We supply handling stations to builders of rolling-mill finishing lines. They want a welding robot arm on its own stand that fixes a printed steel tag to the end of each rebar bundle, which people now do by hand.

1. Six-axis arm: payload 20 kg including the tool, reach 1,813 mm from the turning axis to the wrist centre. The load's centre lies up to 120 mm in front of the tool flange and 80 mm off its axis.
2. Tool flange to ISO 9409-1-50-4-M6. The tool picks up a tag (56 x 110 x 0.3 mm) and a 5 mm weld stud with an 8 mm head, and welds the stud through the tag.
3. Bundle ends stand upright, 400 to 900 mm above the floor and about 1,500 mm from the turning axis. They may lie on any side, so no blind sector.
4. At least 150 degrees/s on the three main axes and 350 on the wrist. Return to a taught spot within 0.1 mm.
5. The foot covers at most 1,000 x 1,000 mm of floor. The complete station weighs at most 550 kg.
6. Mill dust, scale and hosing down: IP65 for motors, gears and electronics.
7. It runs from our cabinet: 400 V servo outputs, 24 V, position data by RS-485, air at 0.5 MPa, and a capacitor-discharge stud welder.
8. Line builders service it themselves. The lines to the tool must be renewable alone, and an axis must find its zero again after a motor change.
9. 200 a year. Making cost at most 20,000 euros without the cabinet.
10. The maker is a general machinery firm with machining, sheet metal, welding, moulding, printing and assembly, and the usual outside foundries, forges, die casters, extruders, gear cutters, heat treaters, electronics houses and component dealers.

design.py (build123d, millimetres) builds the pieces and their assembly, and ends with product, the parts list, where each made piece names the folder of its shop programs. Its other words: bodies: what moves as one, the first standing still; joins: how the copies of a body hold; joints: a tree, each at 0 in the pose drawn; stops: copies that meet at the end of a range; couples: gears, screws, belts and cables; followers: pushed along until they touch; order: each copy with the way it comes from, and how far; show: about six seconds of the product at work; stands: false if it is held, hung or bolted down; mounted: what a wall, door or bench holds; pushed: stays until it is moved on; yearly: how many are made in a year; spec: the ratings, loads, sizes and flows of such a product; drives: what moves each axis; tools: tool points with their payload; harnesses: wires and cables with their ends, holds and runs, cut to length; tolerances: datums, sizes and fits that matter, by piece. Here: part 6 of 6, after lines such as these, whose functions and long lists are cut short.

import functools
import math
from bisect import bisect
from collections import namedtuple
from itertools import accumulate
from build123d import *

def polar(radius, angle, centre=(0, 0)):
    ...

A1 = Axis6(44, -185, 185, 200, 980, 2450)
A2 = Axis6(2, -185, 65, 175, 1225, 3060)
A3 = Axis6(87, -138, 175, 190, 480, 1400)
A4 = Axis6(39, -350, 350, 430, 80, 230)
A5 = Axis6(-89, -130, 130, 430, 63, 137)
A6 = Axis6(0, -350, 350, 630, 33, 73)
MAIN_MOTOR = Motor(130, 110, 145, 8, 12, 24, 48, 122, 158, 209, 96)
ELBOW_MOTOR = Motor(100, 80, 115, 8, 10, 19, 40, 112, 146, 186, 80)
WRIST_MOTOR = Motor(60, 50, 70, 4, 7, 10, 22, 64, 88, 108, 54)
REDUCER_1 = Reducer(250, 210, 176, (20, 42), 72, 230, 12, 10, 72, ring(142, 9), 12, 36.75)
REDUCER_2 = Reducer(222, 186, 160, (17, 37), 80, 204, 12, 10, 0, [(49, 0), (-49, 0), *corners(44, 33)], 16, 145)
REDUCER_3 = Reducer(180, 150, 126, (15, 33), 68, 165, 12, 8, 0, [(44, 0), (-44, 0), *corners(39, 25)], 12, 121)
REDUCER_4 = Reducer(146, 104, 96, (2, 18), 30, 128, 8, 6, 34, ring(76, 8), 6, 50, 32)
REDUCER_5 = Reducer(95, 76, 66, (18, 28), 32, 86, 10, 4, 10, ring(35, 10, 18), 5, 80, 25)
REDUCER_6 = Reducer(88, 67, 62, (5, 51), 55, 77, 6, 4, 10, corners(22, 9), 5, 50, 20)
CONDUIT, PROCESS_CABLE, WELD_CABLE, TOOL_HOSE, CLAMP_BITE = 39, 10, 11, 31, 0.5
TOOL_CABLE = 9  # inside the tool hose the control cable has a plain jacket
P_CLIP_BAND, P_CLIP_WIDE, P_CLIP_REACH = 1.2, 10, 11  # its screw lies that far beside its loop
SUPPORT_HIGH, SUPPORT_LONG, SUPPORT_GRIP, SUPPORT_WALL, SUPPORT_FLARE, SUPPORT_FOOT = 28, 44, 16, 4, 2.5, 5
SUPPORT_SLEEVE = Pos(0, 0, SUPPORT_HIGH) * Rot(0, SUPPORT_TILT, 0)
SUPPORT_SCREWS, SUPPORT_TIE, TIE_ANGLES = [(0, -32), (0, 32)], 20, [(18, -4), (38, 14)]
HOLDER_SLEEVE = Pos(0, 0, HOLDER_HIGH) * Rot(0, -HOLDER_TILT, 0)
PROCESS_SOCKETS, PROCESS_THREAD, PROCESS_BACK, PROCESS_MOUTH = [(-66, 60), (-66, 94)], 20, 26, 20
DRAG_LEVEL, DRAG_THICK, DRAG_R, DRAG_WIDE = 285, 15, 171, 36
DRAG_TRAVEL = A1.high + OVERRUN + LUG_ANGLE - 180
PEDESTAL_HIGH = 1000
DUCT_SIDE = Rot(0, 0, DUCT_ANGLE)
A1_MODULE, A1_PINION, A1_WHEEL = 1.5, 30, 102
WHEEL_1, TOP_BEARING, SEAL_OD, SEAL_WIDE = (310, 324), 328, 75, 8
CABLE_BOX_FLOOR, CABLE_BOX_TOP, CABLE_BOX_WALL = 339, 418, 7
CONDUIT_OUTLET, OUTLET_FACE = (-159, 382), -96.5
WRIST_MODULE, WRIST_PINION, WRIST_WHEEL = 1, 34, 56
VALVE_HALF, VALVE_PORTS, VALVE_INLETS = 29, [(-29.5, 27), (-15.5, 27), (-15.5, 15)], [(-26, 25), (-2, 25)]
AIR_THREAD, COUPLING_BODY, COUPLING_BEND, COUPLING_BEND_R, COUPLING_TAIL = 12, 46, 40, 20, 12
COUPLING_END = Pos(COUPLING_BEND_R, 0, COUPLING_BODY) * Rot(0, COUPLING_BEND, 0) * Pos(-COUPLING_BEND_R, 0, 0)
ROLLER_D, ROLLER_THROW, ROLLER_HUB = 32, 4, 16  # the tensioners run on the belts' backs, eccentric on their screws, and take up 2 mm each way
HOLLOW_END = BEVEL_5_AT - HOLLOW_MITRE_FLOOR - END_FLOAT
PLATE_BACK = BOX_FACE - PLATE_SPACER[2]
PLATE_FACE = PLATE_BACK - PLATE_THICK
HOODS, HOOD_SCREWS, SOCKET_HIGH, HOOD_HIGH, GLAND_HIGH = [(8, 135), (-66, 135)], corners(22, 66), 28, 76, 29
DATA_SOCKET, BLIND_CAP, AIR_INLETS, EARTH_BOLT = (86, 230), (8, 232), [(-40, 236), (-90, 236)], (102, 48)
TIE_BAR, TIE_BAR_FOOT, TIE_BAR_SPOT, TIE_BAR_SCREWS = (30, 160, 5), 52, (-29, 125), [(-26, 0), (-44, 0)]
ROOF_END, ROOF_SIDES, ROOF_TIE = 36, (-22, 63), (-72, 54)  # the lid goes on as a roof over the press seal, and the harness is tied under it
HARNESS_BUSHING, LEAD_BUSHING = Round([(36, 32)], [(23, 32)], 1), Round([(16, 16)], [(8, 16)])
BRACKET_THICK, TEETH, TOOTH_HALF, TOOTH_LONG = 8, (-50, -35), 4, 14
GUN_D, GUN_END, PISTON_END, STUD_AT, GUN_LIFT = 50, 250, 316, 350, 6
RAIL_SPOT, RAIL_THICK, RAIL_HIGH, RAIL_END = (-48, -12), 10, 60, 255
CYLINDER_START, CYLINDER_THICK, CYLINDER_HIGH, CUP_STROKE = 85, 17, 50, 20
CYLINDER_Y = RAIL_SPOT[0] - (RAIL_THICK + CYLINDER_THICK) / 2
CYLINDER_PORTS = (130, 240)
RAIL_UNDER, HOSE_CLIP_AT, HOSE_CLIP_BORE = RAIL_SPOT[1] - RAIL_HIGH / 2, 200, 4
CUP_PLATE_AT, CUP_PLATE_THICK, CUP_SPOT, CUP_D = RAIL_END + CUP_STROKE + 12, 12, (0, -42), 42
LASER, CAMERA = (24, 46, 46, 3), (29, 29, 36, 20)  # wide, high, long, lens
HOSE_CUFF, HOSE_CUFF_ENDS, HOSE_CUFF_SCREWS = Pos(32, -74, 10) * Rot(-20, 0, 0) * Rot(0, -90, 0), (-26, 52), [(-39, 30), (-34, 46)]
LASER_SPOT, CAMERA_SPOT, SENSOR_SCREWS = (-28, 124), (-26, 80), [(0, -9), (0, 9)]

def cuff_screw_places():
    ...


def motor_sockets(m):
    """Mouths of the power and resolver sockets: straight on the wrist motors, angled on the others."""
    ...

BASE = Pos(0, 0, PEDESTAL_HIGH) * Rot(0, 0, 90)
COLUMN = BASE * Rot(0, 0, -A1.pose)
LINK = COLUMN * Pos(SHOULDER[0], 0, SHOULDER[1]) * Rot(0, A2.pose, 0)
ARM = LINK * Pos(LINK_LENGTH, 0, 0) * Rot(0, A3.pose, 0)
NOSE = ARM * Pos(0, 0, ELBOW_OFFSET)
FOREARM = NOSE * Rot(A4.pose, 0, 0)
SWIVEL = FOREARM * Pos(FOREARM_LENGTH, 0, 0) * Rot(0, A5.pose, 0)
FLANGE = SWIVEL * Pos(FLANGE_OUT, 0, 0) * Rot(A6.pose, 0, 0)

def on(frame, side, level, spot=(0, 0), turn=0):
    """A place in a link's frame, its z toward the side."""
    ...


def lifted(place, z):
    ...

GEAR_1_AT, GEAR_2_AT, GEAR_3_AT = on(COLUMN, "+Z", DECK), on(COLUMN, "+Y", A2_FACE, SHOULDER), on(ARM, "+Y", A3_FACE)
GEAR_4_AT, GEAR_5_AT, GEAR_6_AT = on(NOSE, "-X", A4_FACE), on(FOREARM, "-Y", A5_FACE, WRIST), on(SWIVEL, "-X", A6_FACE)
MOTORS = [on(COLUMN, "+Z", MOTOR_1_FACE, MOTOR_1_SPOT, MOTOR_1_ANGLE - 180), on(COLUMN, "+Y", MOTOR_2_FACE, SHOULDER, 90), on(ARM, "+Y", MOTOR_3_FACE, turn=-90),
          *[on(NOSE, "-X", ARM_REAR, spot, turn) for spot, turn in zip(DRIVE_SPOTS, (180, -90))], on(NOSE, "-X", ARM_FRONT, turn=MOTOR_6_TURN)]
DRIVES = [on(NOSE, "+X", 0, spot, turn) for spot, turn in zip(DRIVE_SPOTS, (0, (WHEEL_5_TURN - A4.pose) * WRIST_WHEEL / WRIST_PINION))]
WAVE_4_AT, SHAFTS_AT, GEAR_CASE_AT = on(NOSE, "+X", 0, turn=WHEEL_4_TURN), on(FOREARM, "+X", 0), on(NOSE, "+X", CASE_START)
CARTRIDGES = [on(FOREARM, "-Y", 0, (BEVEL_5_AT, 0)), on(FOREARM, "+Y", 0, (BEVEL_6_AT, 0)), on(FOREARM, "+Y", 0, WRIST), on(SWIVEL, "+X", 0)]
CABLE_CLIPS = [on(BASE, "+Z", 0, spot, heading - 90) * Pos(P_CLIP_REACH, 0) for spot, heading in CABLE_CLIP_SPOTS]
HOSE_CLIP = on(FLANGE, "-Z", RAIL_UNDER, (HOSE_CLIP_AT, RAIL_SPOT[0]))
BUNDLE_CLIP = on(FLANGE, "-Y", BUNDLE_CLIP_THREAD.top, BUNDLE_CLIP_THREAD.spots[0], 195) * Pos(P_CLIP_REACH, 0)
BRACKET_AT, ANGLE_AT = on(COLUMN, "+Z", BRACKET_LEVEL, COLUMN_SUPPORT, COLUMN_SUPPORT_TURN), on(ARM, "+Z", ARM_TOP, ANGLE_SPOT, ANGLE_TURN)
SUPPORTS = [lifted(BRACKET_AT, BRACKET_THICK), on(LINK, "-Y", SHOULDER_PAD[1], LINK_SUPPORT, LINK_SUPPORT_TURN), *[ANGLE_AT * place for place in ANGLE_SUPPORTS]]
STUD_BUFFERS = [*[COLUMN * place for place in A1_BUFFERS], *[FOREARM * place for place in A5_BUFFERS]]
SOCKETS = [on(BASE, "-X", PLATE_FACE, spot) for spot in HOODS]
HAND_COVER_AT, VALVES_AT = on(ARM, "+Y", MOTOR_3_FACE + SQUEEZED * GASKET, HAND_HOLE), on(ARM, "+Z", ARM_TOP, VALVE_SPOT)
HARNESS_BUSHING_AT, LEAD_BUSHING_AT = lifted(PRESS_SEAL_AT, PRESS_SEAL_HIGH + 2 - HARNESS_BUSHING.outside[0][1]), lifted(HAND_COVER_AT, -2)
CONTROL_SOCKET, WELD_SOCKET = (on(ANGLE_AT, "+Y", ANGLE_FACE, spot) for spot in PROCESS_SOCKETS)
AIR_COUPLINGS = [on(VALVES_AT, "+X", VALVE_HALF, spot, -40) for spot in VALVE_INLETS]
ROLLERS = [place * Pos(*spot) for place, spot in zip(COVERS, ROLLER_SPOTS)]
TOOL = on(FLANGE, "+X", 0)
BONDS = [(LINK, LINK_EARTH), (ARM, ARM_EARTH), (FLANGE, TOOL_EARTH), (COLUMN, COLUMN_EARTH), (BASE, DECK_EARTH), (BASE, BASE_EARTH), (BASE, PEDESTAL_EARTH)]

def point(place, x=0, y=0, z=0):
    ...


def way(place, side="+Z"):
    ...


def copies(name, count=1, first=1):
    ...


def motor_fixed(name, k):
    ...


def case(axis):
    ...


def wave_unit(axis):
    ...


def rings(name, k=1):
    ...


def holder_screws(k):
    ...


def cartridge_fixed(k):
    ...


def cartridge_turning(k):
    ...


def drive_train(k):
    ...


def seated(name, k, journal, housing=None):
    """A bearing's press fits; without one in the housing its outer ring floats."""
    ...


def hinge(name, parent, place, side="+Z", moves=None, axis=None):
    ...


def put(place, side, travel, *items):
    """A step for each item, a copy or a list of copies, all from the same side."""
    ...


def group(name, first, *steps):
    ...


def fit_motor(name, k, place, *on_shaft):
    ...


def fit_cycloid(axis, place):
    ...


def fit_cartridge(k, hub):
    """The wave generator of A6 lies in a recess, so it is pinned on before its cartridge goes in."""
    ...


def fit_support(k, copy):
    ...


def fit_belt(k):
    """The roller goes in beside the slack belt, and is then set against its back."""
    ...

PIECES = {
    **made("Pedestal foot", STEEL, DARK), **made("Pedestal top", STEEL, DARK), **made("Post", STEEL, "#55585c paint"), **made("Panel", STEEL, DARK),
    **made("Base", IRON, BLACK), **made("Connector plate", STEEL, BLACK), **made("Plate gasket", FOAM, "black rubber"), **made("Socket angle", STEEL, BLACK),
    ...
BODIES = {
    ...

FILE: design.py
    "arm": ["Arm housing-1", *case("A3"), "A3 O-ring-1", *copies("A3 case screw", 12), *motor_fixed("Elbow", 1), *copies("Oil plug", 3, 4), "Hand cover-1",
            "Grommet-1", *copies("Hand cover screw", 4), "Valve block-1", *copies("Valve screw", 2), "Arm hose holder-1", *holder_screws(4),
            "Hand gasket-1", *copies("Air coupling", 2), "Breather-1", "Bonding washer-2", "Bonding screw-2", "Lead bushing-1", *copies("Case dowel", 2),
            "Socket angle-1", *copies("Angle screw", 3), "Weld socket-1", "Control socket-1", *copies("Angle nut", 2),
            "Conduit support-3", *holder_screws(3), "Stop pin-1", "Stop sleeve-1", *[c for k in (1, 2, 3) for c in motor_fixed("Wrist", k)], "Gear case-1",
            *copies("Drive bearing outer", 2), "Gear bearing outer-1", "A4 circular spline-1", *copies("A4 case screw", 8),
            *copies("Rear bearing outer", 2), *copies("Drive seal", 2), "Gear seal-1", *copies("Keeper washer", 3), *copies("Keeper screw", 3)],
    "forearm": ["Forearm tube-1", "A4 flexspline-1", "Forearm flange-1", "Shaft seal-1", *copies("A4 output screw", 8), *copies("Collar screw", 8),
                "Wrist body-1", *copies("Cuff screw", 12), "Pinion bearing outer-1", "Retainer-1", "Pinion seal-1", *copies("Retainer screw", 3),
                *[c for k in (1, 2, 3) for c in cartridge_fixed(k)], "A5 belt-1", "A6 belt-1", *copies("Cover gasket", 2), *copies("Wrist cover", 2),
                *copies("Cover screw", 16), "A5 circular spline-1", *copies("A5 case screw", REDUCER_5.screws), "Swivel bearing inner-1", "Input bearing outer-1",
                *copies("Tensioner hub", 2), *copies("Tensioner screw", 2), "End bearing-1", *copies("Wrist plug", 2), *copies("Stud buffer", 2, 3)],
    "swivel": ["Swivel housing-1", "A5 flexspline-1", *copies("A5 output screw", 10), "Swivel bearing outer-1", "Tail bearing outer-1", *cartridge_fixed(4),
               "A6 circular spline-1", *copies("A6 case screw", 6), *copies("Wrist plug", 2, 3)],
    "tool": ["Tool flange-1", "A6 flexspline-1", *copies("A6 output screw", 4), "Tool dowel-1", "Tool plate-1", *copies("Tool screw", 4), "Gun socket-1",
             *copies("Gun socket screw", 4), *copies("Gun set screw", 2), "Stud gun-1", "Tool rail-1", "Tool hose holder-1", *copies("Rail screw", 2),
             "Cup cylinder-1", *copies("Cylinder screw", 2), "Laser sensor-1", "Camera-1", *copies("Sensor screw", 4), "Centring ring-1",
             *holder_screws(5), "Bonding washer-3", "Bonding screw-3", "Hose clip-1", "Cable clip-3", *copies("Hose clip screw", 2)],
    "plunger": ["Gun piston-1", "Chuck-1", "Chuck nut-1", "Stud-1", "Tag-1"],  # the cup holds the tag until the stud is on the bar
    "cups": ["Cup slide-1", "Cup plate-1", *copies("Cup plate screw", 2), "Suction cup-1"],
    "double gear": ["A1 double gear-1", "Centre bearing inner-1", "Carrier bearing inner-1"],
    "rotor 1": ["Main rotor-1", "Motor pinion-1", "Pinion washer-1", "Pinion screw-1"],
    "rotor 2": ["Main rotor-2", "A2 input gear-1", "A2 input screw-1"],
    "rotor 3": ["Elbow rotor-1", "A3 input gear-1", "A3 input screw-1"],
    "wave 4": ["A4 wave generator-1", "Gear 4-1", *copies("Gear screw", 6)],
    "rotor 4": drive_train(1),
    "wave 5": ["A5 wave generator-1", "Input bearing inner-1", "Tail bearing inner-1", "Small pulley-1", *copies("Pulley screw", 4)],
    "cross 5": [*cartridge_turning(1), "Large pulley-1", "Pulley shim-1", "Drive pin-1"],
    "shaft 5": ["Shaft 5-1", "Gear 5-1", "Inner seal-1", "Gear bearing inner-1", "Hollow mitre gear-1", "Pinion bearing inner-1", "Pilot bearing outer-1"],
    "rotor 5": drive_train(2),
    "wave 6": [*cartridge_turning(4), "Pulley shim-4", "Drive pin-4", "A6 wave generator-1"],
    "idler 6": [*cartridge_turning(3), "Pulley-2", "Pulley shim-3", "Drive pin-3"],
    "cross 6": [*cartridge_turning(2), "Pulley-1", "Pulley shim-2", "Drive pin-2"],
    "rotor 6": ["Wrist rotor-3", "Coupling-3", "Shaft 6-1", "Mitre gear-5", "Mitre pin-5", "Pilot bearing inner-1", "Gear spacer-1"],
    "roller 5": ["Tensioner roller-1"],
    "roller 6": ["Tensioner roller-2"],
}

JOINS = [
    # MIG fillet welds
    *[[piece, plate, "weld"] for piece in copies("Post", 4) for plate in ("Pedestal foot-1", "Pedestal top-1")],
    *[[f"Panel-{k + 1}", f"Post-{(k + side) % 4 + 1}", "weld"] for k in range(4) for side in (0, 1)],
    *[[pin, seat, "press"] for name, seat in (("Locating pin", "Pedestal top-1"), ("Gauge block pin", "Base-1"), ("Case dowel", "Arm housing-1")) for pin in copies(name, 2)],
    *[[f"Locking clip-{k + 1}", f"{part}-{k % 2 + 1}", "clamp"] for k in range(4) for part in ("Panel socket", "Hood")],
    ["Data plug-1", "Data socket-1", "press"],  # it is held by its own coupling nut
    *seated("Centre", 1, "A1 double gear-1"), ["Harness bushing-1", "Press seal-1", "press"], ["Lead bushing-1", "Grommet-1", "press"],
    ["Tube seal-1", "Column-1", "press"], ["Carrier seal-1", "A1 carrier-1", "press"], ["Shaft seal-1", "Forearm flange-1", "press"],
    ["Gear seal-1", "Gear case-1", "press"], ["Pinion seal-1", "Retainer-1", "press"], ["Inner seal-1", "Hollow mitre gear-1", "press"],
    *[[seal, "Gear case-1", "press"] for seal in copies("Drive seal", 2)], *[[f"Cross seal-{k}", f"Cartridge-{k}", "press"] for k in range(1, 5)],
    ["Seal sleeve-1", "Base-1", "press"], ["Seal collar-1", "Column-1", "press"], ["Press seal-1", "Seal collar-1", "press"],
    ["Stop pin-1", "Arm housing-1", "press"], ["Stop sleeve-1", "Stop pin-1", "press"], ["Shaft 5-1", "Gear 5-1", "press"],
    *[join for k in (1, 2) for name in ("Drive", "Rear") for join in seated(name, k, f"Drive shaft-{k}", "Gear case-1")],
    *seated("Gear", 1, "Gear 5-1", "Gear case-1"), *seated("Pinion", 1, "Hollow mitre gear-1", "Wrist body-1"),
    *seated("Pilot", 1, "Shaft 6-1", "Hollow mitre gear-1"), ["End bearing-1", "Wrist body-1", "press"], *seated("Swivel", 1, "Cartridge-3"),
    *[[f"Coupling-{k}", f"Wrist rotor-{k}", "press"] for k in (1, 2, 3)],
    *[join for k in range(8) for join in seated("Cross", k + 1, f"Cross shaft-{k // 2 + 1}", f"Cartridge-{k // 2 + 1}")],
    *[[f"Pinion pin-{k}", f"Drive shaft-{k}", "press"] for k in (1, 2)],
    *[[pin, bar, "press"] for pin, bar in zip(copies("Mitre pin", 5), [*copies("Cross shaft", 4), "Shaft 6-1"])],
    *[[f"Drive pin-{k}", f"Cross shaft-{k}", "press"] for k in range(1, 5)],
    ["Tool dowel-1", "Tool flange-1", "press"],  # a transition fit in the standard's H7 hole, shut in by the gun socket
    ["Centring ring-1", "Tool plate-1", "press"],
]

JOINTS = [
    # A1, A2, A3 and A5 meet their buffers about two degrees beyond these ranges
    hinge("A1", "base", GEAR_1_AT, "-Z", "column", A1), hinge("A2", "column", LINK, "+Y", "link arm", A2), hinge("A3", "link arm", ARM, "+Y", "arm", A3),
    hinge("A4", "arm", GEAR_4_AT, "-Z", "forearm", A4), hinge("A5", "forearm", SWIVEL, "+Y", "swivel", A5), hinge("A6", "swivel", FLANGE, "+X", "tool", A6),
    {"name": "cups", "type": "slide", "on": "tool", "moves": "cups", "at": point(FLANGE, 190, CYLINDER_Y, RAIL_SPOT[1]), "axis": way(TOOL), "range": [-CUP_STROKE, 0]},
    {"name": "gun", "type": "slide", "on": "tool", "moves": "plunger", "at": point(FLANGE, 190), "axis": way(TOOL), "range": [-GUN_LIFT, 0], "after": {"cups": -CUP_STROKE}},
    hinge("double gear", "column", lifted(COLUMN, WHEEL_1[0])), hinge("rotor 1", "column", MOTORS[0]),
    hinge("rotor 2", "column", MOTORS[1]), hinge("rotor 3", "arm", MOTORS[2]),
    hinge("wave 4", "arm", GEAR_4_AT, "-Z"), hinge("rotor 4", "arm", MOTORS[3], "-Z"),
    hinge("wave 5", "forearm", GEAR_5_AT, "-Z"), hinge("cross 5", "forearm", lifted(CARTRIDGES[0], 50), "-Z"),
    hinge("shaft 5", "forearm", lifted(SHAFTS_AT, HOLLOW_END)), hinge("rotor 5", "arm", MOTORS[4], "-Z"),
    # Idler 6 runs in the forearm and rotor 6 in the arm; their turns are counted from the next link, on whose axis they lie
    hinge("wave 6", "swivel", lifted(CARTRIDGES[3], 50)), hinge("idler 6", "swivel", lifted(CARTRIDGES[2], 50)),
    hinge("cross 6", "forearm", lifted(CARTRIDGES[1], 50)), hinge("rotor 6", "forearm", MOTORS[5]),
    *[hinge(f"roller {k}", "forearm", lifted(place, ROLLER_HUB - 3), side) for k, place, side in zip((5, 6), ROLLERS, ("-Z", "+Z"))],
    {**hinge("drag stop", "base", lifted(BASE, DRAG_LEVEL)), "range": [-DRAG_TRAVEL, DRAG_TRAVEL]},
]

COUPLES = [
    {"follows": "double gear", "drive": "A1", "ratio": REDUCER_1.ratio, "between": ["A1 double gear-1", "A1 crank-1"], "unit": True},
    {"follows": "rotor 1", "drive": "double gear", "ratio": -A1_WHEEL / A1_PINION, "between": ["Motor pinion-1", "A1 double gear-1"]},
    {"follows": "rotor 2", "drive": "A2", "ratio": REDUCER_2.ratio, "between": ["A2 input gear-1", "A2 crank-1"], "unit": True},
    {"follows": "rotor 3", "drive": "A3", "ratio": -REDUCER_3.ratio, "between": ["A3 input gear-1", "A3 crank-1"], "unit": True},
    *[{"follows": f"wave {k}", "drive": f"A{k}", "ratio": -r.ratio, "between": [f"A{k} wave generator-1", f"A{k} flexspline-1"], "unit": True}
      for k, r in enumerate((REDUCER_4, REDUCER_5, REDUCER_6), 4)],
    {"follows": "rotor 4", "drive": "wave 4", "ratio": -WRIST_WHEEL / WRIST_PINION, "between": ["Drive pinion-1", "Gear 4-1"]},
    {"follows": "cross 5", "drive": "wave 5", "between": ["Large pulley-1", "Small pulley-1"], "belt": "A5 belt-1"},
    {"follows": "shaft 5", "drive": "cross 5", "ratio": -1, "between": ["Hollow mitre gear-1", "Mitre gear-1"]},
    # Shaft 5 turns with the forearm too, so rotor 5 follows the sum of A4 and shaft 5
    {"follows": "rotor 5", "drive": "shaft 5", "ratio": -WRIST_WHEEL / WRIST_PINION, "between": ["Drive pinion-2", "Gear 5-1"]},
    {"follows": "idler 6", "drive": "wave 6", "ratio": -1, "between": ["Mitre gear-3", "Mitre gear-4"]},
    {"follows": "cross 6", "drive": "idler 6", "between": ["Pulley-1", "Pulley-2"], "belt": "A6 belt-1"},
    {"follows": "rotor 6", "drive": "cross 6", "ratio": -1, "between": ["Mitre gear-5", "Mitre gear-2"]},
    {"follows": "roller 5", "drive": "wave 5", "between": ["Tensioner roller-1", "Small pulley-1"], "belt": "A5 belt-1", "crossed": True},
    {"follows": "roller 6", "drive": "idler 6", "between": ["Tensioner roller-2", "Pulley-2"], "belt": "A6 belt-1", "crossed": True},
]

# No bearing is pressed through its balls: a tube backs the inner ring while its shaft goes in, before the seal behind it,
# and a shaft's second bearing is pushed home on both rings at once
ORDER = [
    {"put": ["Pedestal foot-1"]},
    *put(BASE, "+Z", 1100, copies("Post", 4), copies("Panel", 4), "Pedestal top-1", copies("Locating pin", 2)),
    *group("stand", "Base-1", put(BASE, "+Z", 120, copies("Deck plug", 6), "Drag stop-1", copies("Stop screw", 2)),
           put(BASE, "+Z", 100, copies("Gauge block pin", 2), "Gauge block-1", copies("Gauge block screw", 2)),
           put(BASE, "+Y", 40, "Bonding washer-6", "Bonding screw-6"), put(BASE * DUCT_SIDE, "+X", 40, "Drain plug-1")),
    *group("centre gear", "A1 double gear-1", put(COLUMN, "+Z", 40, rings("Centre"))),
    *group("turntable", "Column-1", put(COLUMN, "+Z", 40, "Seal collar-1", "Bonding washer-4", "Bonding screw-4"),
           *[put(place, "+Z", 20, buffer) for place, buffer in zip(STUD_BUFFERS, copies("Stud buffer", 2))],
           put(COLUMN, "-Z", 150, "Tube seal-1", "Wave spring-1", "@centre gear"), fit_cycloid("A1", GEAR_1_AT),
           put(BASE, "-Z", 400, "Carrier seal-1", "@stand", copies("A1 carrier screw", 9), "Seal sleeve-1", "Cable tube-1", copies("Cable tube screw", 4),
               "Bonding washer-5", "Bonding screw-5", "Bottom gasket-1", "Bottom plate-1", copies("Bottom screw", 12), "Weep valve-1")),
    *put(BASE, "+Z", 700, "@turntable", copies("Foot washer", 3), copies("Foot bolt", 3)),
    *[{"put": [copy], "path": [[0, 0, 70], [400, 0, 0]]} for copy in ("Foot washer-4", "Foot bolt-4")],
    *put(BASE, "+Z", 40, "Bonding washer-7", "Bonding screw-7"),
    *put(BASE, "-X", 100, "Zeroing gauge-1"),
    *fit_cycloid("A2", GEAR_2_AT),
    *put(COLUMN, "+Z", 100, copies("Oil plug", 2)), *put(COLUMN, "+Y", 100, "Oil plug-3"),
    *group("cable box", "Cable box-1", put(COLUMN, "-Y", 60, "Conduit fitting-1")),
    *put(COLUMN, "+Z", 100, "@cable box", copies("Cable box screw", 3), "Conduit bracket-1", copies("Bracket screw", 2)),
    *fit_motor("Main", 1, MOTORS[0], "Motor pinion-1", "Pinion washer-1", "Pinion screw-1"),
    *fit_motor("Main", 2, MOTORS[1], "A2 input gear-1", "A2 input screw-1"),
    *put(COLUMN, "-Y", 60, copies("Buffer", 2), copies("Buffer screw", 2)),
    *put(LINK, "-Y", 150, "Link arm-1", copies("A2 carrier washer", 6), copies("A2 carrier screw", 6), copies("Blanking screw", 4), "Bonding washer-1", "Bonding screw-1"),
    *group("elbow", "Arm housing-1", fit_cycloid("A3", GEAR_3_AT), put(ARM, "-Y", 60, "Stop pin-1", "Stop sleeve-1", "Breather-1"), put(ARM, "-X", 40, "Oil plug-4")),
    *put(LINK, "+Y", 150, "@elbow"), *put(LINK, "-Y", 150, copies("A3 carrier washer", 6), copies("A3 carrier screw", 6)),
    *fit_motor("Elbow", 1, MOTORS[2], "A3 input gear-1", "A3 input screw-1"),

    *[step for k in (1, 2) for step in group(f"drive {k}", f"Drive shaft-{k}", put(NOSE, "+X", 50, f"Drive pinion-{k}"), put(DRIVES[k - 1], "+X", 40, f"Pinion pin-{k}"))],
    *group("hollow shaft", "Gear 5-1", put(NOSE, "+X", 50, "Shaft 5-1")),
    *group("A4 reducer", wave_unit("A4"), put(NOSE, "-X", 40, "Gear 4-1", copies("Gear screw", 6))),
    *group("gear case", "Gear case-1",
           put(NOSE, "+X", 200, rings("Drive", 1), rings("Drive", 2), rings("Gear"), copies("Keeper washer", 3), copies("Keeper screw", 3),
               "@hollow shaft", "@drive 1", "@drive 2"),
           put(NOSE, "-X", 120, "Gear seal-1", copies("Drive seal", 2), rings("Rear", 1), rings("Rear", 2)),
           *[put(place, "-X", 20, clip) for place, clip in zip(DRIVES, copies("Shaft clip", 2))],
           fit_motor("Wrist", 3, MOTORS[5], "Coupling-3"),
           put(NOSE, "+X", 500, "@A4 reducer"), put(NOSE, "+Y", 40, "Oil plug-5"), put(NOSE, "-Z", 40, "Oil plug-6")),
    *put(NOSE, "+X", 500, copies("Case dowel", 2), "@gear case", copies("A4 case screw", 8), "Forearm flange-1", "Shaft seal-1", copies("A4 output screw", 8),
         "Forearm tube-1", copies("Collar screw", 8)),
    *group("inner shaft", "Shaft 6-1", put(FOREARM, "+X", 140, rings("Pinion"), "Hollow mitre gear-1", "Inner seal-1", rings("Pilot"), "Gear spacer-1", "Mitre gear-5"),
           put(FOREARM, "+Y", 40, "Mitre pin-5")),
    *group("retainer", "Retainer-1", put(FOREARM, "+X", 20, "Pinion seal-1")),
    *group("wrist", "Wrist body-1", *[put(place, "+Z", 20, buffer) for place, buffer in zip(STUD_BUFFERS[2:], copies("Stud buffer", 2, 3))],
           put(FOREARM, "-X", 460, "End bearing-1", "@inner shaft", "@retainer", copies("Retainer screw", 3)),
           put(FOREARM, "+Z", 30, "Wrist plug-1"), put(FOREARM, "-Z", 30, "Wrist plug-2"),
           group("swivel", "Swivel housing-1", put(SWIVEL, "+Z", 30, "Wrist plug-3"), put(SWIVEL, "-Z", 30, "Wrist plug-4")),
           put(FOREARM, "+X", 150, "@swivel"),
           put(FOREARM, "-Y", 80, wave_unit("A5") + rings("Input") + rings("Tail"), copies("A5 case screw", REDUCER_5.screws), "Small pulley-1", copies("Pulley screw", 4)),
           put(FOREARM, "+Y", 120, copies("A5 output screw", 10)),
           fit_cartridge(1, "Large pulley-1"), fit_cartridge(2, "Pulley-1"), fit_cartridge(3, "Pulley-2"), fit_cartridge(4, "A6 wave generator-1"),
           put(SWIVEL, "+X", 90, wave_unit("A6")[:2], copies("A6 case screw", 6), "Tool flange-1", copies("A6 output screw", 4), "Tool dowel-1"),
           *[fit_belt(k) for k in (1, 2)]),
    *put(FOREARM, "+X", 480, "@wrist"),
    *[step for place, screw in zip(cuff_screw_places(), copies("Cuff screw", 12)) for step in put(FOREARM * place, "+Z", 40, screw)],
    *fit_motor("Wrist", 1, MOTORS[3], "Coupling-1"), *fit_motor("Wrist", 2, MOTORS[4], "Coupling-2"),
    *group("sockets", "Socket angle-1", put(ANGLE_AT, "+Y", 50, ["Weld socket-1", "Control socket-1"]), put(ANGLE_AT, "-Y", 100, copies("Angle nut", 2))),
    *group("valves", "Valve block-1", put(ARM, "+X", 40, copies("Air coupling", 2))),
    *put(ARM, "+Z", 100, "@sockets", copies("Angle screw", 3), "@valves", copies("Valve screw", 2)), *fit_support(4, "Arm hose holder-1"),
    *put(ARM, "+Y", 60, "Bonding washer-2", "Bonding screw-2"),

    *group("interface", "Connector plate-1",
           put(BASE, "+X", 40, copies("Standoff", 4)), put(BASE, "-X", 40, copies("Sealing washer", 4), copies("Standoff screw", 4)),
           put(BASE, "+X", 40, "Resolver board-1", copies("Board screw", 4), "Tie bar-1", copies("Tie bar screw", 2)),
           put(BASE, "-X", 60, copies("Panel socket", 2), copies("Socket screw", 8), "Earth lock washer-1",
               ["Data socket-1", "Blind cap-1", "Earth bolt-1", *copies("Air inlet", 2)]),
           put(BASE, "+X", 40, [*copies("Inlet nut", 2), *copies("Socket nut", 2), "Earth nut-1"])),
    *[step for k in (1, 2, 3) for step in fit_support(k, f"Conduit support-{k}")],
    *put(BASE, "-X", 250, "Plate gasket-1", copies("Plate spacer", 6), "@interface", copies("Plate screw", 6)),
    *put(BASE, "+Z", 40, copies("Weld cable clip", 2) + copies("Cable clip", 2), copies("Cable clip screw", 4)),
    *put(COLUMN, "+Z", 20, "Press seal-1", "Harness bushing-1", "Cable box lid-1", copies("Lid washer", 6), copies("Lid screw", 6)),
    *put(ARM, "+Y", 60, "Hand gasket-1", "Hand cover-1", "Grommet-1", "Lead bushing-1", copies("Hand cover screw", 4)),
    *put(BASE, "-X", 100, copies("Hood", 2), copies("Gland", 2), "Data plug-1"),
    *put(SOCKETS[0], "+Y", 30, copies("Locking clip", 2)), *put(SOCKETS[0], "-Y", 30, copies("Locking clip", 2, 3)),

    *group("tool", "Tool plate-1", put(FLANGE, "+X", 60, ["Centring ring-1", "Tool rail-1", "Laser sensor-1", "Camera-1"], "Bonding washer-3", "Bonding screw-3"),
           put(FLANGE, "-X", 60, copies("Rail screw", 2), copies("Sensor screw", 4)),
           put(FLANGE, "-Y", 60, ["Cup cylinder-1", "Cup slide-1"], copies("Cylinder screw", 2), "Cable clip-3", "Hose clip screw-2", "Tool hose holder-1"),
           put(FLANGE, "+X", 60, copies("Holder washer", 2, 9), copies("Holder screw", 2, 9))),
    *put(FLANGE, "+X", 300, "@tool", copies("Tool screw", 4), "Gun socket-1", copies("Gun socket screw", 4), ["Stud gun-1", "Gun piston-1"]),
    *put(FLANGE, "+Z", 20, copies("Gun set screw", 2)),
    *put(FLANGE, "+X", 80, "Chuck-1", "Chuck nut-1", "Cup plate-1", copies("Cup plate screw", 2), "Suction cup-1"),
    *put(FLANGE, "-Z", 40, "Hose clip-1", "Hose clip screw-1"),
    *put(FLANGE, "+X", 80, "Stud-1", "Tag-1"),
]

# ---------------------------------------------------------------- wiring
# Supplies, all fused in the cabinet, whose stop circuit cuts the servo stages and lets the brakes fall in:
#   400 V three-phase, one servo stage a motor: A1 and A2 7 A, A3 3.5 A on socket 1; A4 to A6 1.2 A on socket 2
#   24 V, one output of 0.8 A a brake, beside each motor's phases
#   24 V 0.3 A and RS-485 for the resolver board, and two valve outputs of 0.1 A, on the data socket; the board reads resolvers 1 to 6 on J1 to J6
#   stud welder's pulse on the weld cable, which returns by the conveyor; 24 V 0.3 A for laser and camera and 1.5 A for the lift coil on the control cable;
#     both come up in the floor cables' wrap and part at sockets on the arm
#   earth from the cabinet to the bolt in the connector plate and on to base, pedestal, column, link arm and arm, to each motor beside its phases,
#     and to the tool on the control cable; the resolver cables' screens reach it through the board's standoffs, which stand on bare metal
#   air at 0.5 MPa from the two inlets to valve and ejector, and on to the cylinder and the cup

# The motors' sockets have five poles and earth: the earth contact is the third of an M23, and the last of an M12 with M coding (IEC 61076-2-111)
M23_CONTACTS, M12_CONTACTS = ("U", "V", "PE", "BRAKE+", "BRAKE-", "W"), ("U", "V", "W", "BRAKE+", "BRAKE-", "PE")


def resolver_nets(axis):
    return ["EXC_P", "EXC_N", f"SIN{axis}_P", f"SIN{axis}_N", f"COS{axis}_P", f"COS{axis}_N", "SCREEN"]


def motor_cores(axis):
    """Net, pin at the base, pin at the motor, section, colour and amps."""
    size, amps = {1: (1.5, 7), 2: (1.5, 7), 3: (1, 3.5)}.get(axis, (0.5, 1.2))
    cores = [("U", size, "brown", amps), ("V", size, "black", amps), ("W", size, "grey", amps), ("PE", size, "green-yellow", 0),
             ("BRAKE+", 0.5, "red", 0.8), ("BRAKE-", 0.5, "blue", 0.8)]
    contacts = M23_CONTACTS if axis <= 3 else M12_CONTACTS
    return [(net if net == "PE" else f"{net}{axis}", 6 * ((axis - 1) % 3) + pin, contacts.index(net) + 1, *rest) for pin, (net, *rest) in enumerate(cores, 1)]


def end(copy, by, place, **more):
    return {"on": copy, "by": by, "at": point(place), "out": way(place), "row": way(place, "+X"), **more}


def bond(k, side):
    """A ring terminal under a bonding screw, whose wire leaves toward the side."""
    frame, cut = BONDS[k - 1]
    return {"on": f"Bonding screw-{k}", "by": "ring M6", "at": point(on(frame, cut.side, cut.top, cut.spots[0])), "out": way(frame, side), "row": way(frame, cut.side)}


def cabinet(x):
    """Where a cable goes on along the floor."""
    return {"by": "open", "at": point(BASE, x, -1100, 25 - PEDESTAL_HIGH), "out": way(BASE, "+Y"), "pitch": 0.5}


def grip(copy, place, y=0, z=0, kind="by"):
    return {kind: copy, "at": point(place, 0, y, z), "along": way(place, "+X")}


def p_clip(copy, place, bore):
    return grip(copy, place * Rot(0, 0, 90), z=bore / 2 + P_CLIP_BAND)


def led(frame, *points):
    return [point(frame, *p) for p in points]


def cable(kind, d, start, finish, cores=(), **more):
    return {"kind": kind, "d": d, "from": start, "to": finish, **more, **({"cores": [[net, str(a), str(b), *rest] for net, a, b, *rest in cores]} if cores else {})}


def in_conduit(bore, *via):
    return {"via": list(via), "cover": f"conduit {bore}"}


def sleeved(*via):
    return {"via": list(via), "cover": "sleeve"}


SHOULDER_LOOP = [(-54, -409, 366), (5, -425, 347), (70, -412, 346), (120, -370, 364), (150, -325, 396), (180, -280, 437), (225, -248, 482)]
LINK_WAY = [(200, -226, 4), (300, -212, 0), (450, -184, 0), (600, -152, 0), (708, -150, 0)]
ELBOW_LOOP = [(5, -185, 20), (15, -225, 120), (40, -185, 255), (70, -60, 320), (88, 40, 298)]
MOTOR_COPIES = [("Main", 1, MAIN_MOTOR), ("Main", 2, MAIN_MOTOR), ("Elbow", 1, ELBOW_MOTOR), *[("Wrist", k, WRIST_MOTOR) for k in (1, 2, 3)]]
MOTOR_ENDS = {f"{letter}{axis}": end(f"{name} {part}-{k}", plug, place * mouth.location, keyed="numbered sleeves")
              for axis, (place, (name, k, m)) in enumerate(zip(MOTORS, MOTOR_COPIES), 1)
              for letter, part, plug, mouth in zip("mr", ("stator", "resolver"), ("M12 power 6", "M8 8") if m == WRIST_MOTOR else ("M23 6", "M17 7"), motor_sockets(m))}
DATA_CORES = [("+24V", "red", 0.3), ("GND", "blue", 0.5), ("BUS_A", "white", 0.05), ("BUS_B", "brown", 0.05), ("SLIDE", "yellow", 0.1), ("VACUUM", "grey", 0.1)]
# M8 sockets to IEC 61076-2-104: supply on 1, 0 V on 3, signals on 2 and 4
TOOL_CORES = [("PE", "bond.1", "green-yellow", 0), ("LIFT+", "coil.1", "orange", 1.5), ("LIFT-", "coil.3", "violet", 1.5),
              *[(f"{unit.upper()}_{net}", f"{unit}.{pin}", colour, 0.15) for unit in ("laser", "camera")
                for pin, (net, colour) in enumerate((("24V", "brown"), ("A", "white"), ("0V", "blue"), ("B", "black")), 1)]]
VALVE_PINS = {"SLIDE": 4, "VACUUM": 2}
VALVE_OUTLETS = [on(VALVES_AT, "-X", -VALVE_HALF - 12, spot) for spot in VALVE_PORTS]
# The greased loop in the base winds and unwinds as A1 turns
BASE_LOOP = [(-70, -70, 120), (10, -135, 85), (105, -100, 60), (140, 0, 45), (95, 100, 38), (0, 125, 36), (-70, 80, 40), (-55, 15, 70), (-10, 0, 140), (0, 0, 200)]

CABLE_SET = {
    "name": "Cable set", "after": "Holder screw-6",
    "ends": {**MOTOR_ENDS, "m6": {**MOTOR_ENDS["m6"], "row": way(NOSE, "+X"), "exit": way(NOSE * Rot(45, 0, 0), "+Y"), "fitted_in_place": True},
             "r6": {**MOTOR_ENDS["r6"], "exit": way(NOSE, "+X"), "fitted_in_place": True},  # both plugs go on after the lead bushing
             **{name: {**MOTOR_ENDS[name], "row": way(ARM, "+X"), "exit": way(ARM, "+Y")} for name in ("m4", "r4")},
             **{f"x{k + 1}": end(f"Panel socket-{k + 1}", "screw", on(BASE, "+X", PLATE_BACK + 6, spot, 90), pitch=3.2) for k, spot in enumerate(HOODS)},
             **{f"j{k}": {"board": "Resolver board-1", "ref": f"J{k}", "keyed": "numbered sleeves"} for k in range(1, 8)},
             "data": end("Data socket-1", "solder", on(BASE, "+X", PLATE_BACK + 6, DATA_SOCKET), pitch=1.8),
             **{f"air{k + 1}": end(f"Air inlet-{k + 1}", "fitting", on(BASE, "+X", PLATE_BACK + 12, spot)) for k, spot in enumerate(AIR_INLETS)},
             **{f"p{k}": end(f"Air coupling-{k}", "fitting", lifted(place * COUPLING_END, COUPLING_TAIL)) for k, place in enumerate(AIR_COUPLINGS, 1)},
             "valves": end("Valve block-1", "M8 4", on(VALVES_AT, "+X", VALVE_HALF, (-14, 8))),
             "earth": {**end("Earth bolt-1", "ring M8", on(BASE, "-Y", EARTH_BOLT[0], (PLATE_BACK, EARTH_BOLT[1]))), "row": way(BASE, "+X")},
             "bond1": bond(1, "+Z"), "bond2": bond(2, "+Z"), "bond4": bond(4, "-X"), "bond5": bond(5, "-X")},
    "holds": {"foot": grip("Tie bar-1", BASE * Pos(-130, *TIE_BAR_SPOT), z=15, kind="tie"),
              "seal": grip("Harness bushing-1", lifted(HARNESS_BUSHING_AT, HARNESS_BUSHING.outside[0][1] / 2) * Rot(0, -90, 0)),
              "top": grip("Cable box lid-1", COLUMN * Pos(*ROOF_TIE, CABLE_BOX_TOP), z=-14.5, kind="tie"),
              "outlet": grip("Conduit fitting-1", COLUMN * Pos(CONDUIT_OUTLET[0], OUTLET_FACE - 8, CONDUIT_OUTLET[1]) * Rot(0, 0, -90)),
              "hand": grip("Lead bushing-1", lifted(LEAD_BUSHING_AT, LEAD_BUSHING.outside[0][1] / 2) * Rot(0, 90, 0)),
              **{f"c{k}": grip(f"Conduit support-{k}", place * SUPPORT_SLEEVE) for k, place in enumerate(SUPPORTS[:3], 1)}},
    "runs": [["x1", 190, "foot"], ["x2", 190, "foot"], *[[f"j{k}", 192 if k == 4 else 205, "foot"] for k in range(1, 7)],
             ["data", 100, *led(BASE, (-228, 92, 205)), "j7"], ["data", 245, *led(BASE, (-222, 60, 195), (-195, 10, 155)), "foot"],
             ["air1", 215, *led(BASE, (-228, -38, 205), (-205, -32, 155)), "foot"], ["air2", 230, *led(BASE, (-228, -80, 205), (-205, -50, 158)), "foot"],
             ["earth", 245, *led(BASE, (-258, 50, 60), (-215, 5, 125)), "foot"],
             ["c2", 150, *led(LINK, (165, -226, 22), (174, -212, 46), (167, -196, 44), (165, -191, 26)), "bond1"],
             ["c3", 260, *led(ARM, (105, 150, 195), (50, 125, 150), (5, 88, 105)), "bond2"],
             ["foot", 135, *led(BASE, (-162, -24, 152), (-158, -8, 182), (-125, 0, 195)), "bond5"],
             ["top", 140, *led(COLUMN, (-106, 70, 396), (-116, 104, 368), (-102, 126, 345)), "bond4"],
             {"via": ["foot", 1060, *led(BASE, *BASE_LOOP), "seal"], "cover": "braid"},
             sleeved("seal", 124, *led(COLUMN, (-10, 14, 396), (-38, 46, 402)), "top"),
             in_conduit(10, "top", 215, *led(COLUMN, (-108, 78, 416), (-95, 102, 460), (-62, 70, 466)), "m1"),
             ["top", 255, *led(COLUMN, (-114, 72, 428), (-95, 75, 510), (-60, 50, 545)), "r1"],
             in_conduit(10, "top", 345, *led(COLUMN, (-112, 85, 400), (-70, 130, 385), (30, 125, 375), (78, 90, 395)), "m2"),
             ["top", 365, *led(COLUMN, (-114, 90, 395), (-70, 150, 380), (40, 170, 380), (90, 172, 410)), "r2"],
             sleeved("top", 261, *led(COLUMN, (-135, 52, 396), (-182, 10, 386), (-165, -50, 382)), "outlet"),
             in_conduit(29, "outlet", 306, *led(COLUMN, (-162, -200, 382), (-160, -300, 381)), "c1"),
             in_conduit(29, "c1", 556, *led(COLUMN, *SHOULDER_LOOP), "c2"),
             in_conduit(29, "c2", 1308, *led(LINK, *LINK_WAY), *led(ARM, *ELBOW_LOOP), "c3"),
             in_conduit(10, "c3", 195, *led(ARM, (108, 150, 200), (88, 174, 150)), "m3"), ["c3", 250, *led(ARM, (112, 160, 198), (95, 225, 150), (64, 248, 100)), "r3"],
             in_conduit(10, "c3", 415, *led(ARM, (106, 158, 204), (70, 200, 200), (10, 180, 218), (-12, 110, 236), (-14, 50, 244)), "m4"),
             ["c3", 480, *led(ARM, (108, 164, 202), (60, 218, 196), (-20, 195, 212), (-56, 110, 230), (-60, 40, 236)), "r4"],
             in_conduit(10, "c3", 280, *led(ARM, (106, 158, 196), (70, 196, 176), (12, 190, 176), (-14, 145, 182)), "m5"),
             ["c3", 365, *led(ARM, (110, 165, 194), (60, 215, 168), (-25, 200, 172), (-60, 140, 182)), "r5"],
             sleeved("c3", 200, *led(ARM, (114, 150, 196), (116, 156, 150), (101, 125, 124)), "hand"),
             ["hand", 38, "m6"], ["hand", 66, "r6"],
             *[["c3", length, *led(ARM, (116, 146, 212), (146, 146 + s, 204), (178 + s, 104, 208), (196 + s, 48, 222), *points), name] for name, length, s, points in (
                 ("valves", 325, 0, [(180, -8, 236), (155, -40, 243)]), ("p2", 290, 4, [(198, 14, 244)]), ("p1", 325, 12, [(204, -6, 240)]))]],
    "wires": [*[[net, f"x{(axis + 2) // 3}.{a}", f"m{axis}.{b}", f"{size} mm2 flex ETFE 600 V {colour}", amps] for axis in range(1, 7) for net, a, b, size, colour, amps in motor_cores(axis)],
              *[[net, f"data.{pin}", f"j7.{pin}" if pin < 5 else f"valves.{VALVE_PINS[net]}", f"0.25 mm2 flex {colour}", amps] for pin, (net, colour, amps) in enumerate(DATA_CORES, 1)],
              ["GND", "data.2", "valves.3", "0.25 mm2 flex blue", 0.2],
              *[["PE", f"{a}.1", f"{b}.1", "2.5 mm2 flex green-yellow"] for a, b in (("earth", "bond1"), ("earth", "bond5"), ("bond5", "bond4"), ("bond4", "bond2"))]],

    "cables": [*[cable("3x2x0.14 screened robot cable with drain wire", 5, f"j{axis}", f"r{axis}",
                       [(net, pin, pin, colour, 0.05) for pin, (net, colour) in enumerate(zip(resolver_nets(axis), ("white", "brown", "green", "yellow", "grey", "pink", "black")), 1)])
                 for axis in range(1, 7)],
               *[cable("PU hose black", 6, f"air{k}", f"p{k}") for k in (1, 2)]]}


# The process cables: out of the wrap and down to the pedestal, along the base's foot, in a free loop to the column, and beside the conduit to the arm
PROCESS_WAYS = {
    "weld": [(385, led(BASE, (-505, -82, 116), (-460, -120, 118), (-400, -175, 72), (-330, -214, 22))),
             (535, led(BASE, (-150, -228, 12), (0, -220, 36), (100, -198, 60), (152, -166, 64), (190, -132, 36))),
             (1640, led(BASE, (232, -60, 6), (243, 30, 6), (242, 140, 6), (325, 228, 6), (414, 140, 6), (398, 0, 6), (300, -150, 14), (45, -236, 48), (-119, -182, 132), (-284, -148, 265))),
             (102, []),
             (555, led(COLUMN, (-52, -451, 368), (16, -468, 346), (97, -445, 340), (156, -395, 366), (183, -344, 402), (211, -294, 436), (243, -257, 464))),
             (1185, led(LINK, *[(x, y - 8, z - 29) for x, y, z in LINK_WAY]) + led(ARM, (19, -177, 20), (18, -211, 119), (14, -183, 232), (5, -96, 312), (11, -2, 328)))],
    "control": [(395, led(BASE, (-515, -82, 100), (-470, -130, 90), (-415, -205, 48), (-335, -272, 12))),
                (545, led(BASE, (-100, -270, 6), (40, -250, 14), (130, -222, 40), (178, -194, 42), (208, -150, 24))),
                (1550, led(BASE, (254, -80, 6), (263, 30, 6), (262, 138, 6), (326, 207, 6), (393, 138, 6), (377, 5, 6), (284, -134, 34), (45, -236, 72), (-117, -196, 150), (-280, -162, 265))),
                (79, []),
                (565, led(COLUMN, (-58, -449, 358), (4, -463, 330), (82, -438, 322), (139, -387, 346), (168, -337, 384), (199, -289, 422), (237, -255, 456))),
                (1170, led(LINK, *[(x, y + 4, z - 29) for x, y, z in LINK_WAY]) + led(ARM, (14, -166, 20), (14, -196, 119), (12, -172, 222), (10, -92, 280), (14, -2, 294)))]}


def process_holds(k):
    """Two clips, the tie on a tooth of the bracket, and the ties on two supports."""
    clip, d = (("Weld cable clip", WELD_CABLE), ("Cable clip", PROCESS_CABLE))[k]
    out = (CONDUIT - CLAMP_BITE + PROCESS_CABLE) / 2 + SUPPORT_WALL
    return [*[p_clip(f"{clip}-{n}", place, d) for n, place in enumerate(CABLE_CLIPS[k::2], 1)],
            grip("Conduit bracket-1", BRACKET_AT * Pos(TEETH[k], 0) * Rot(0, 0, -80) * Rot(0, -40, 0), z=-d / 2, kind="tie"),
            *[grip(f"Conduit support-{n + 1}", SUPPORTS[n] * SUPPORT_SLEEVE * Pos(s * SUPPORT_TIE, 0), *polar(out, 180 - TIE_ANGLES[n][k]), "tie") for n, s in enumerate((1, -1))]]


def process_run(name):
    return ["fork", *[item for n, (length, points) in enumerate(PROCESS_WAYS[name]) for item in (length, *points, f"{name}{n}" if n < 5 else name)]]


def process_cables(weld, control, control_d, weld_pin=1, first_pin=1):
    """The two cables, each between its pair of ends; the pins are those at their first end."""
    return [cable("1x25 robot welding cable grey", WELD_CABLE, *weld, [("WELD", weld_pin, 1, "black", 60)]),  # the heating mean of 7 kA pulses
            cable("11x0.5 screened robot cable black", control_d, *control,
                  [(net, first_pin + k, 1 + k, colour, amps) for k, (net, _, colour, amps) in enumerate(TOOL_CORES)])]


TOOL_PACK = {
    "name": "Tool hose", "after": "Suction cup-1",
    "ends": {"weld_arm": end("Weld socket-1", "M23 1", lifted(WELD_SOCKET, PROCESS_MOUTH), amps=150, mm2=25, row=way(ANGLE_AT, "+Z"), exit=way(ANGLE_AT, "-X")),
             "control_arm": end("Control socket-1", "M23 12", lifted(CONTROL_SOCKET, PROCESS_MOUTH), row=way(ANGLE_AT, "+Z"), exit=way(ANGLE_AT, "-X")),
             "gun": end("Stud gun-1", "screw", on(FLANGE, "+Z", 46, (127, 0))), "coil": end("Stud gun-1", "M8 3", on(FLANGE, "+Y", 12, (127, 38))),
             **{name: end(copy, "M8 4", on(FLANGE, "+Y", y + size[0] / 2, (28, z)), keyed="numbered sleeves")
                for name, copy, size, (y, z) in (("laser", "Laser sensor-1", LASER, LASER_SPOT), ("camera", "Camera-1", CAMERA, CAMERA_SPOT))},
             "bond": bond(3, "-Y"),
             "strip": {"by": "strip", "at": point(FLANGE, 22, -56, 104), "along": way(FLANGE * HOSE_CUFF, "+X"), "body": "tool"},
             **{f"v{k}": end("Valve block-1", "fitting", place) for k, place in enumerate(VALVE_OUTLETS, 1)},
             **{f"t{k}": end("Cup cylinder-1", "fitting", on(FLANGE, "-X", x, (CYLINDER_Y, RAIL_SPOT[1] - CYLINDER_HIGH / 2 - 9))) for k, x in enumerate(CYLINDER_PORTS, 1)},
             "t3": end("Suction cup-1", "fitting", on(FLANGE, "-X", CUP_PLATE_AT - 7, CUP_SPOT))},
    "holds": {"sleeve": grip("Arm hose holder-1", SUPPORTS[3] * HOLDER_SLEEVE), "cuff": grip("Tool hose holder-1", FLANGE * HOSE_CUFF),
              "hoses": p_clip("Cable clip-3", BUNDLE_CLIP, PROCESS_CABLE),
              # The vacuum hose crosses under the rail, so that the cup's stroke bends it sideways
              "rail": p_clip("Hose clip-1", HOSE_CLIP, HOSE_CLIP_BORE)},
    "runs": [["control_arm", 520, *led(ARM, (-45, 135, 292), (-68, 80, 280), (-30, 24, 262), (60, 8, 254), (140, 6, 256), (178, 26, 270)), "sleeve"],
             ["weld_arm", 550, *led(ARM, (-55, 138, 322), (-84, 78, 298), (-38, 12, 272), (60, -2, 264), (142, -6, 262), (186, 22, 270)), "sleeve"],
             *[[f"v{k}", 315, *led(ARM, (12, -36, 258), (18, -6, 250), (60, -4, 248), (140, 0, 248), (182, 26, 264)), "sleeve"] for k in range(1, 4)],
             # Long enough for the whole travel of A4 to A6, so that it hangs clear of the wrist's cover
             in_conduit(23, "sleeve", 1515, *led(FOREARM, (150, 229, 75), (276, 263, 65), (368, 287, 23), (474, 268, -5), (587, 226, -31), (690, 115, -53),
                                                 (774, -24, -69), (843, -158, -65), (897, -276, -36), (939, -294, 30), (921, -217, 104)), "cuff"),
             ["cuff", 100, "strip"], ["strip", 120, *led(FLANGE, (22, -48, 152), (17, -26, 178)), "bond"],
             *[sleeved("strip", length, *led(FLANGE, (x - 4, -48, 152), (x, -10, 170), *points), name) for name, length, x, points in (
                 ("laser", 190, 28, [(28, 34, 150)]), ("camera", 245, 36, [(32, 42, 140), (28, 42, 95)]), ("coil", 310, 44, [(75, 50, 120), (120, 66, 55)]))],
             ["cuff", 465, *led(FLANGE, (34, -56, 120), (40, -46, 200), (76, -30, 226), (115, -12, 185), (127, 0, 115)), "gun"],
             sleeved("cuff", 215, *led(FLANGE, (28, -66, 74), (46, -62, 94), (64, -62, 72), (54, -60, 26)), "hoses"),
             *[["hoses", length, *led(FLANGE, *points), name] for name, length, points in (
                 ("t1", 108, [(66, -62, -42), (92, -62, -50)]), ("t2", 228, [(66, -66, -48), (130, -68, -72), (195, -63, -54)]),
                 ("rail", 212, [(70, -74, -46), (140, -92, -58), (190, -80, -47)]))],
             ["rail", 115, *led(FLANGE, (206, -20, -44), (236, -2, -42)), "t3"]],
    "wires": [[net, f"strip.{pin}", to, f"0.5 mm2 flex {colour}", amps] for pin, (net, to, colour, amps) in enumerate(TOOL_CORES, 1)],
    "cables": [*process_cables(("weld_arm", "gun"), ("control_arm", "strip"), TOOL_CABLE),
               *[cable(f"PU hose {colour}", 4, f"v{k}", f"t{k}") for k, colour in enumerate(("red", "red", "black"), 1)]]}

FLOOR_CABLES = {
    "name": "Floor cables",
    "ends": {"cabinet": cabinet(-590),
             **{f"hood{k}": end(f"Panel socket-{k}", "heavy-duty", lifted(place, SOCKET_HIGH + HOOD_HIGH + GLAND_HIGH - 4), drawn=f"Gland-{k}", amps=16, keyed="coding pins",
                                  fitted_in_place=True)
                for k, place in enumerate(SOCKETS, 1)},
             "plug": end("Data socket-1", "M17 8", on(BASE, "-Z", DATA_SOCKET[1] - 36, (PLATE_FACE - 38, DATA_SOCKET[0])), drawn="Data plug-1"),
             **{f"air{k}": end(f"Air inlet-{k}", "fitting", on(BASE, "-X", PLATE_FACE - 19, spot)) for k, spot in enumerate(AIR_INLETS, 1)},
             "earth": {**end("Earth bolt-1", "ring M8", on(BASE, "-Z", EARTH_BOLT[1], (PLATE_FACE, EARTH_BOLT[0]))), "row": way(BASE, "-X")},
             **{name.lower(): end(f"{name} socket-1", "mould", on(place, "-Z", -PROCESS_BACK)) for name, place in (("Weld", WELD_SOCKET), ("Control", CONTROL_SOCKET))}},
    "holds": {"fork": {"at": point(BASE, -540, -84, 76), "along": way(BASE * Rot(-20, 24, 0), "-Z")},
              **{f"{name}{n}": hold for k, name in enumerate(PROCESS_WAYS) for n, hold in enumerate(process_holds(k))}},
    "runs": [["hood1", 195, *led(BASE, (-490, -20, 128)), "fork"], ["hood2", 160, *led(BASE, (-495, -68, 125)), "fork"],
             ["plug", 350, *led(BASE, (-350, 80, 135), (-440, 45, 112), (-500, -30, 120)), "fork"],
             ["air1", 306, *led(BASE, (-400, -45, 222), (-490, -62, 160)), "fork"], ["air2", 312, *led(BASE, (-400, -80, 218), (-490, -70, 160)), "fork"],
             ["earth", 360, *led(BASE, (-300, 96, 20), (-400, 30, 70), (-485, -45, 108)), "fork"],
             {"via": ["fork", 1500, *led(BASE, (-572, -180, -80), (-585, -560, -550), (-590, -880, -880)), "cabinet"], "cover": "spiral"},
             *[process_run(name) for name in PROCESS_WAYS]],
    "wires": [["PE", "cabinet.43", "earth.1", "16 mm2 flex green-yellow"]],
    "cables": [*[cable("18x1.5 screened cable", 20, "cabinet", f"hood{k + 1}",
                       [(net, 18 * k + pin, pin, colour, amps) for axis in range(3 * k + 1, 3 * k + 4) for net, pin, _, _, colour, amps in motor_cores(axis)]) for k in (0, 1)],
               cable("6x0.25 screened cable", 8, "cabinet", "plug", [(net, 36 + pin, pin, colour, amps) for pin, (net, colour, amps) in enumerate(DATA_CORES, 1)]),
               *[cable("PU hose white", 6, "cabinet", f"air{k}") for k in (1, 2)], *process_cables(("cabinet", "weld"), ("cabinet", "control"), PROCESS_CABLE, 44, 45)]}

EARTH_STRAP = {"name": "Earth strap", "ends": {"base": bond(6, "-Z"), "pedestal": bond(7, "-Y")},
               "runs": [["base", 90, *led(BASE, (-240, 165, 14)), "pedestal"]], "wires": [["PE", "base.1", "pedestal.1", "6 mm2 flex green-yellow"]]}

HARNESSES = [CABLE_SET, TOOL_PACK, FLOOR_CABLES, EARTH_STRAP]

product = {
    "name": "Tag welding robot",
    "yearly": 200,
    "pieces": PIECES,
    "bodies": BODIES,
    "joins": JOINS,
    "joints": JOINTS,
    "couples": COUPLES,
    "stops": [*[{"joint": joint, "at": at, "between": pair} for joint, stroke, pair in (("cups", CUP_STROKE, ["Cup slide-1", "Cup cylinder-1"]),
                                                                                       ("gun", GUN_LIFT, ["Gun piston-1", "Stud gun-1"])) for at in (-stroke, 0)],
              *[{"joint": "drag stop", "at": s * DRAG_TRAVEL, "between": ["Drag stop-1", screw]} for s, screw in zip((-1, 1), copies("Stop screw", 2))]],
    "followers": [{"joint": "drag stop", "between": ["Drag stop-1", *copies("Stud buffer", 2)], "pushed": True}],
    "drives": [
        *[{"joint": joint, "by": [f"{name} stator-{k}", f"{name} rotor-{k}"], "rated": a.rated, "peak": a.peak, "speed": a.speed, "brake": True, **more}
          for joint, a, name, k, more in (("A1", A1, "Main", 1, {}), ("A2", A2, "Main", 2, {}), ("A3", A3, "Elbow", 1, {}), ("A4", A4, "Wrist", 1, {}),
                                          ("A5", A5, "Wrist", 2, {"with": "A4"}), ("A6", A6, "Wrist", 3, {"with": "A4"}))],  # motor 6 turns with A5 too
        {"joint": "cups", "by": ["Cup cylinder-1", "Cup slide-1"], "rated": 80, "peak": 110, "speed": 200},
        {"joint": "gun", "by": ["Stud gun-1", "Gun piston-1"], "rated": 40, "peak": 80, "speed": 700}],
    "tools": [{"on": "Tool flange-1", "at": point(FLANGE), "payload_kg": 20}],
    "harnesses": HARNESSES,
    "tolerances": {"together": [["Gear case", "Arm housing"]]},  # their dowel holes are reamed as a pair
    "order": ORDER,
    "show": [{"move": {"cups": -CUP_STROKE, "A1": -8, "A4": 8}, "seconds": 0.6},
             {"move": {"A1": -45, "A2": -50, "A3": 25, "A4": -39, "A5": 115, "A6": 90}, "seconds": 1.8},
             {"move": {"A2": -35, "A3": 20, "A5": 105, "cups": 0}, "seconds": 0.8},
             {"move": {"A1": -8, "A2": 0, "A3": 0, "A4": 8, "A5": 0, "A6": 0}, "seconds": 1.8},
             {"move": {"A1": 0, "A4": 0, "cups": -CUP_STROKE}, "seconds": 0.6},
             {"move": {"gun": -GUN_LIFT}, "seconds": 0.3}, {"move": {"gun": 0}, "seconds": 0.2}],
    "stands": False,
    "mounted": ["Pedestal foot-1"],
    # The arm's 250 kg, and estimates of 214 kg for the pedestal and 4 kg for the tool
    "spec": {"grams": 468000, "ip": 65},  # base, motors, gearboxes, arm and wrist are sealed; the cable box only guides the sleeved harness
}
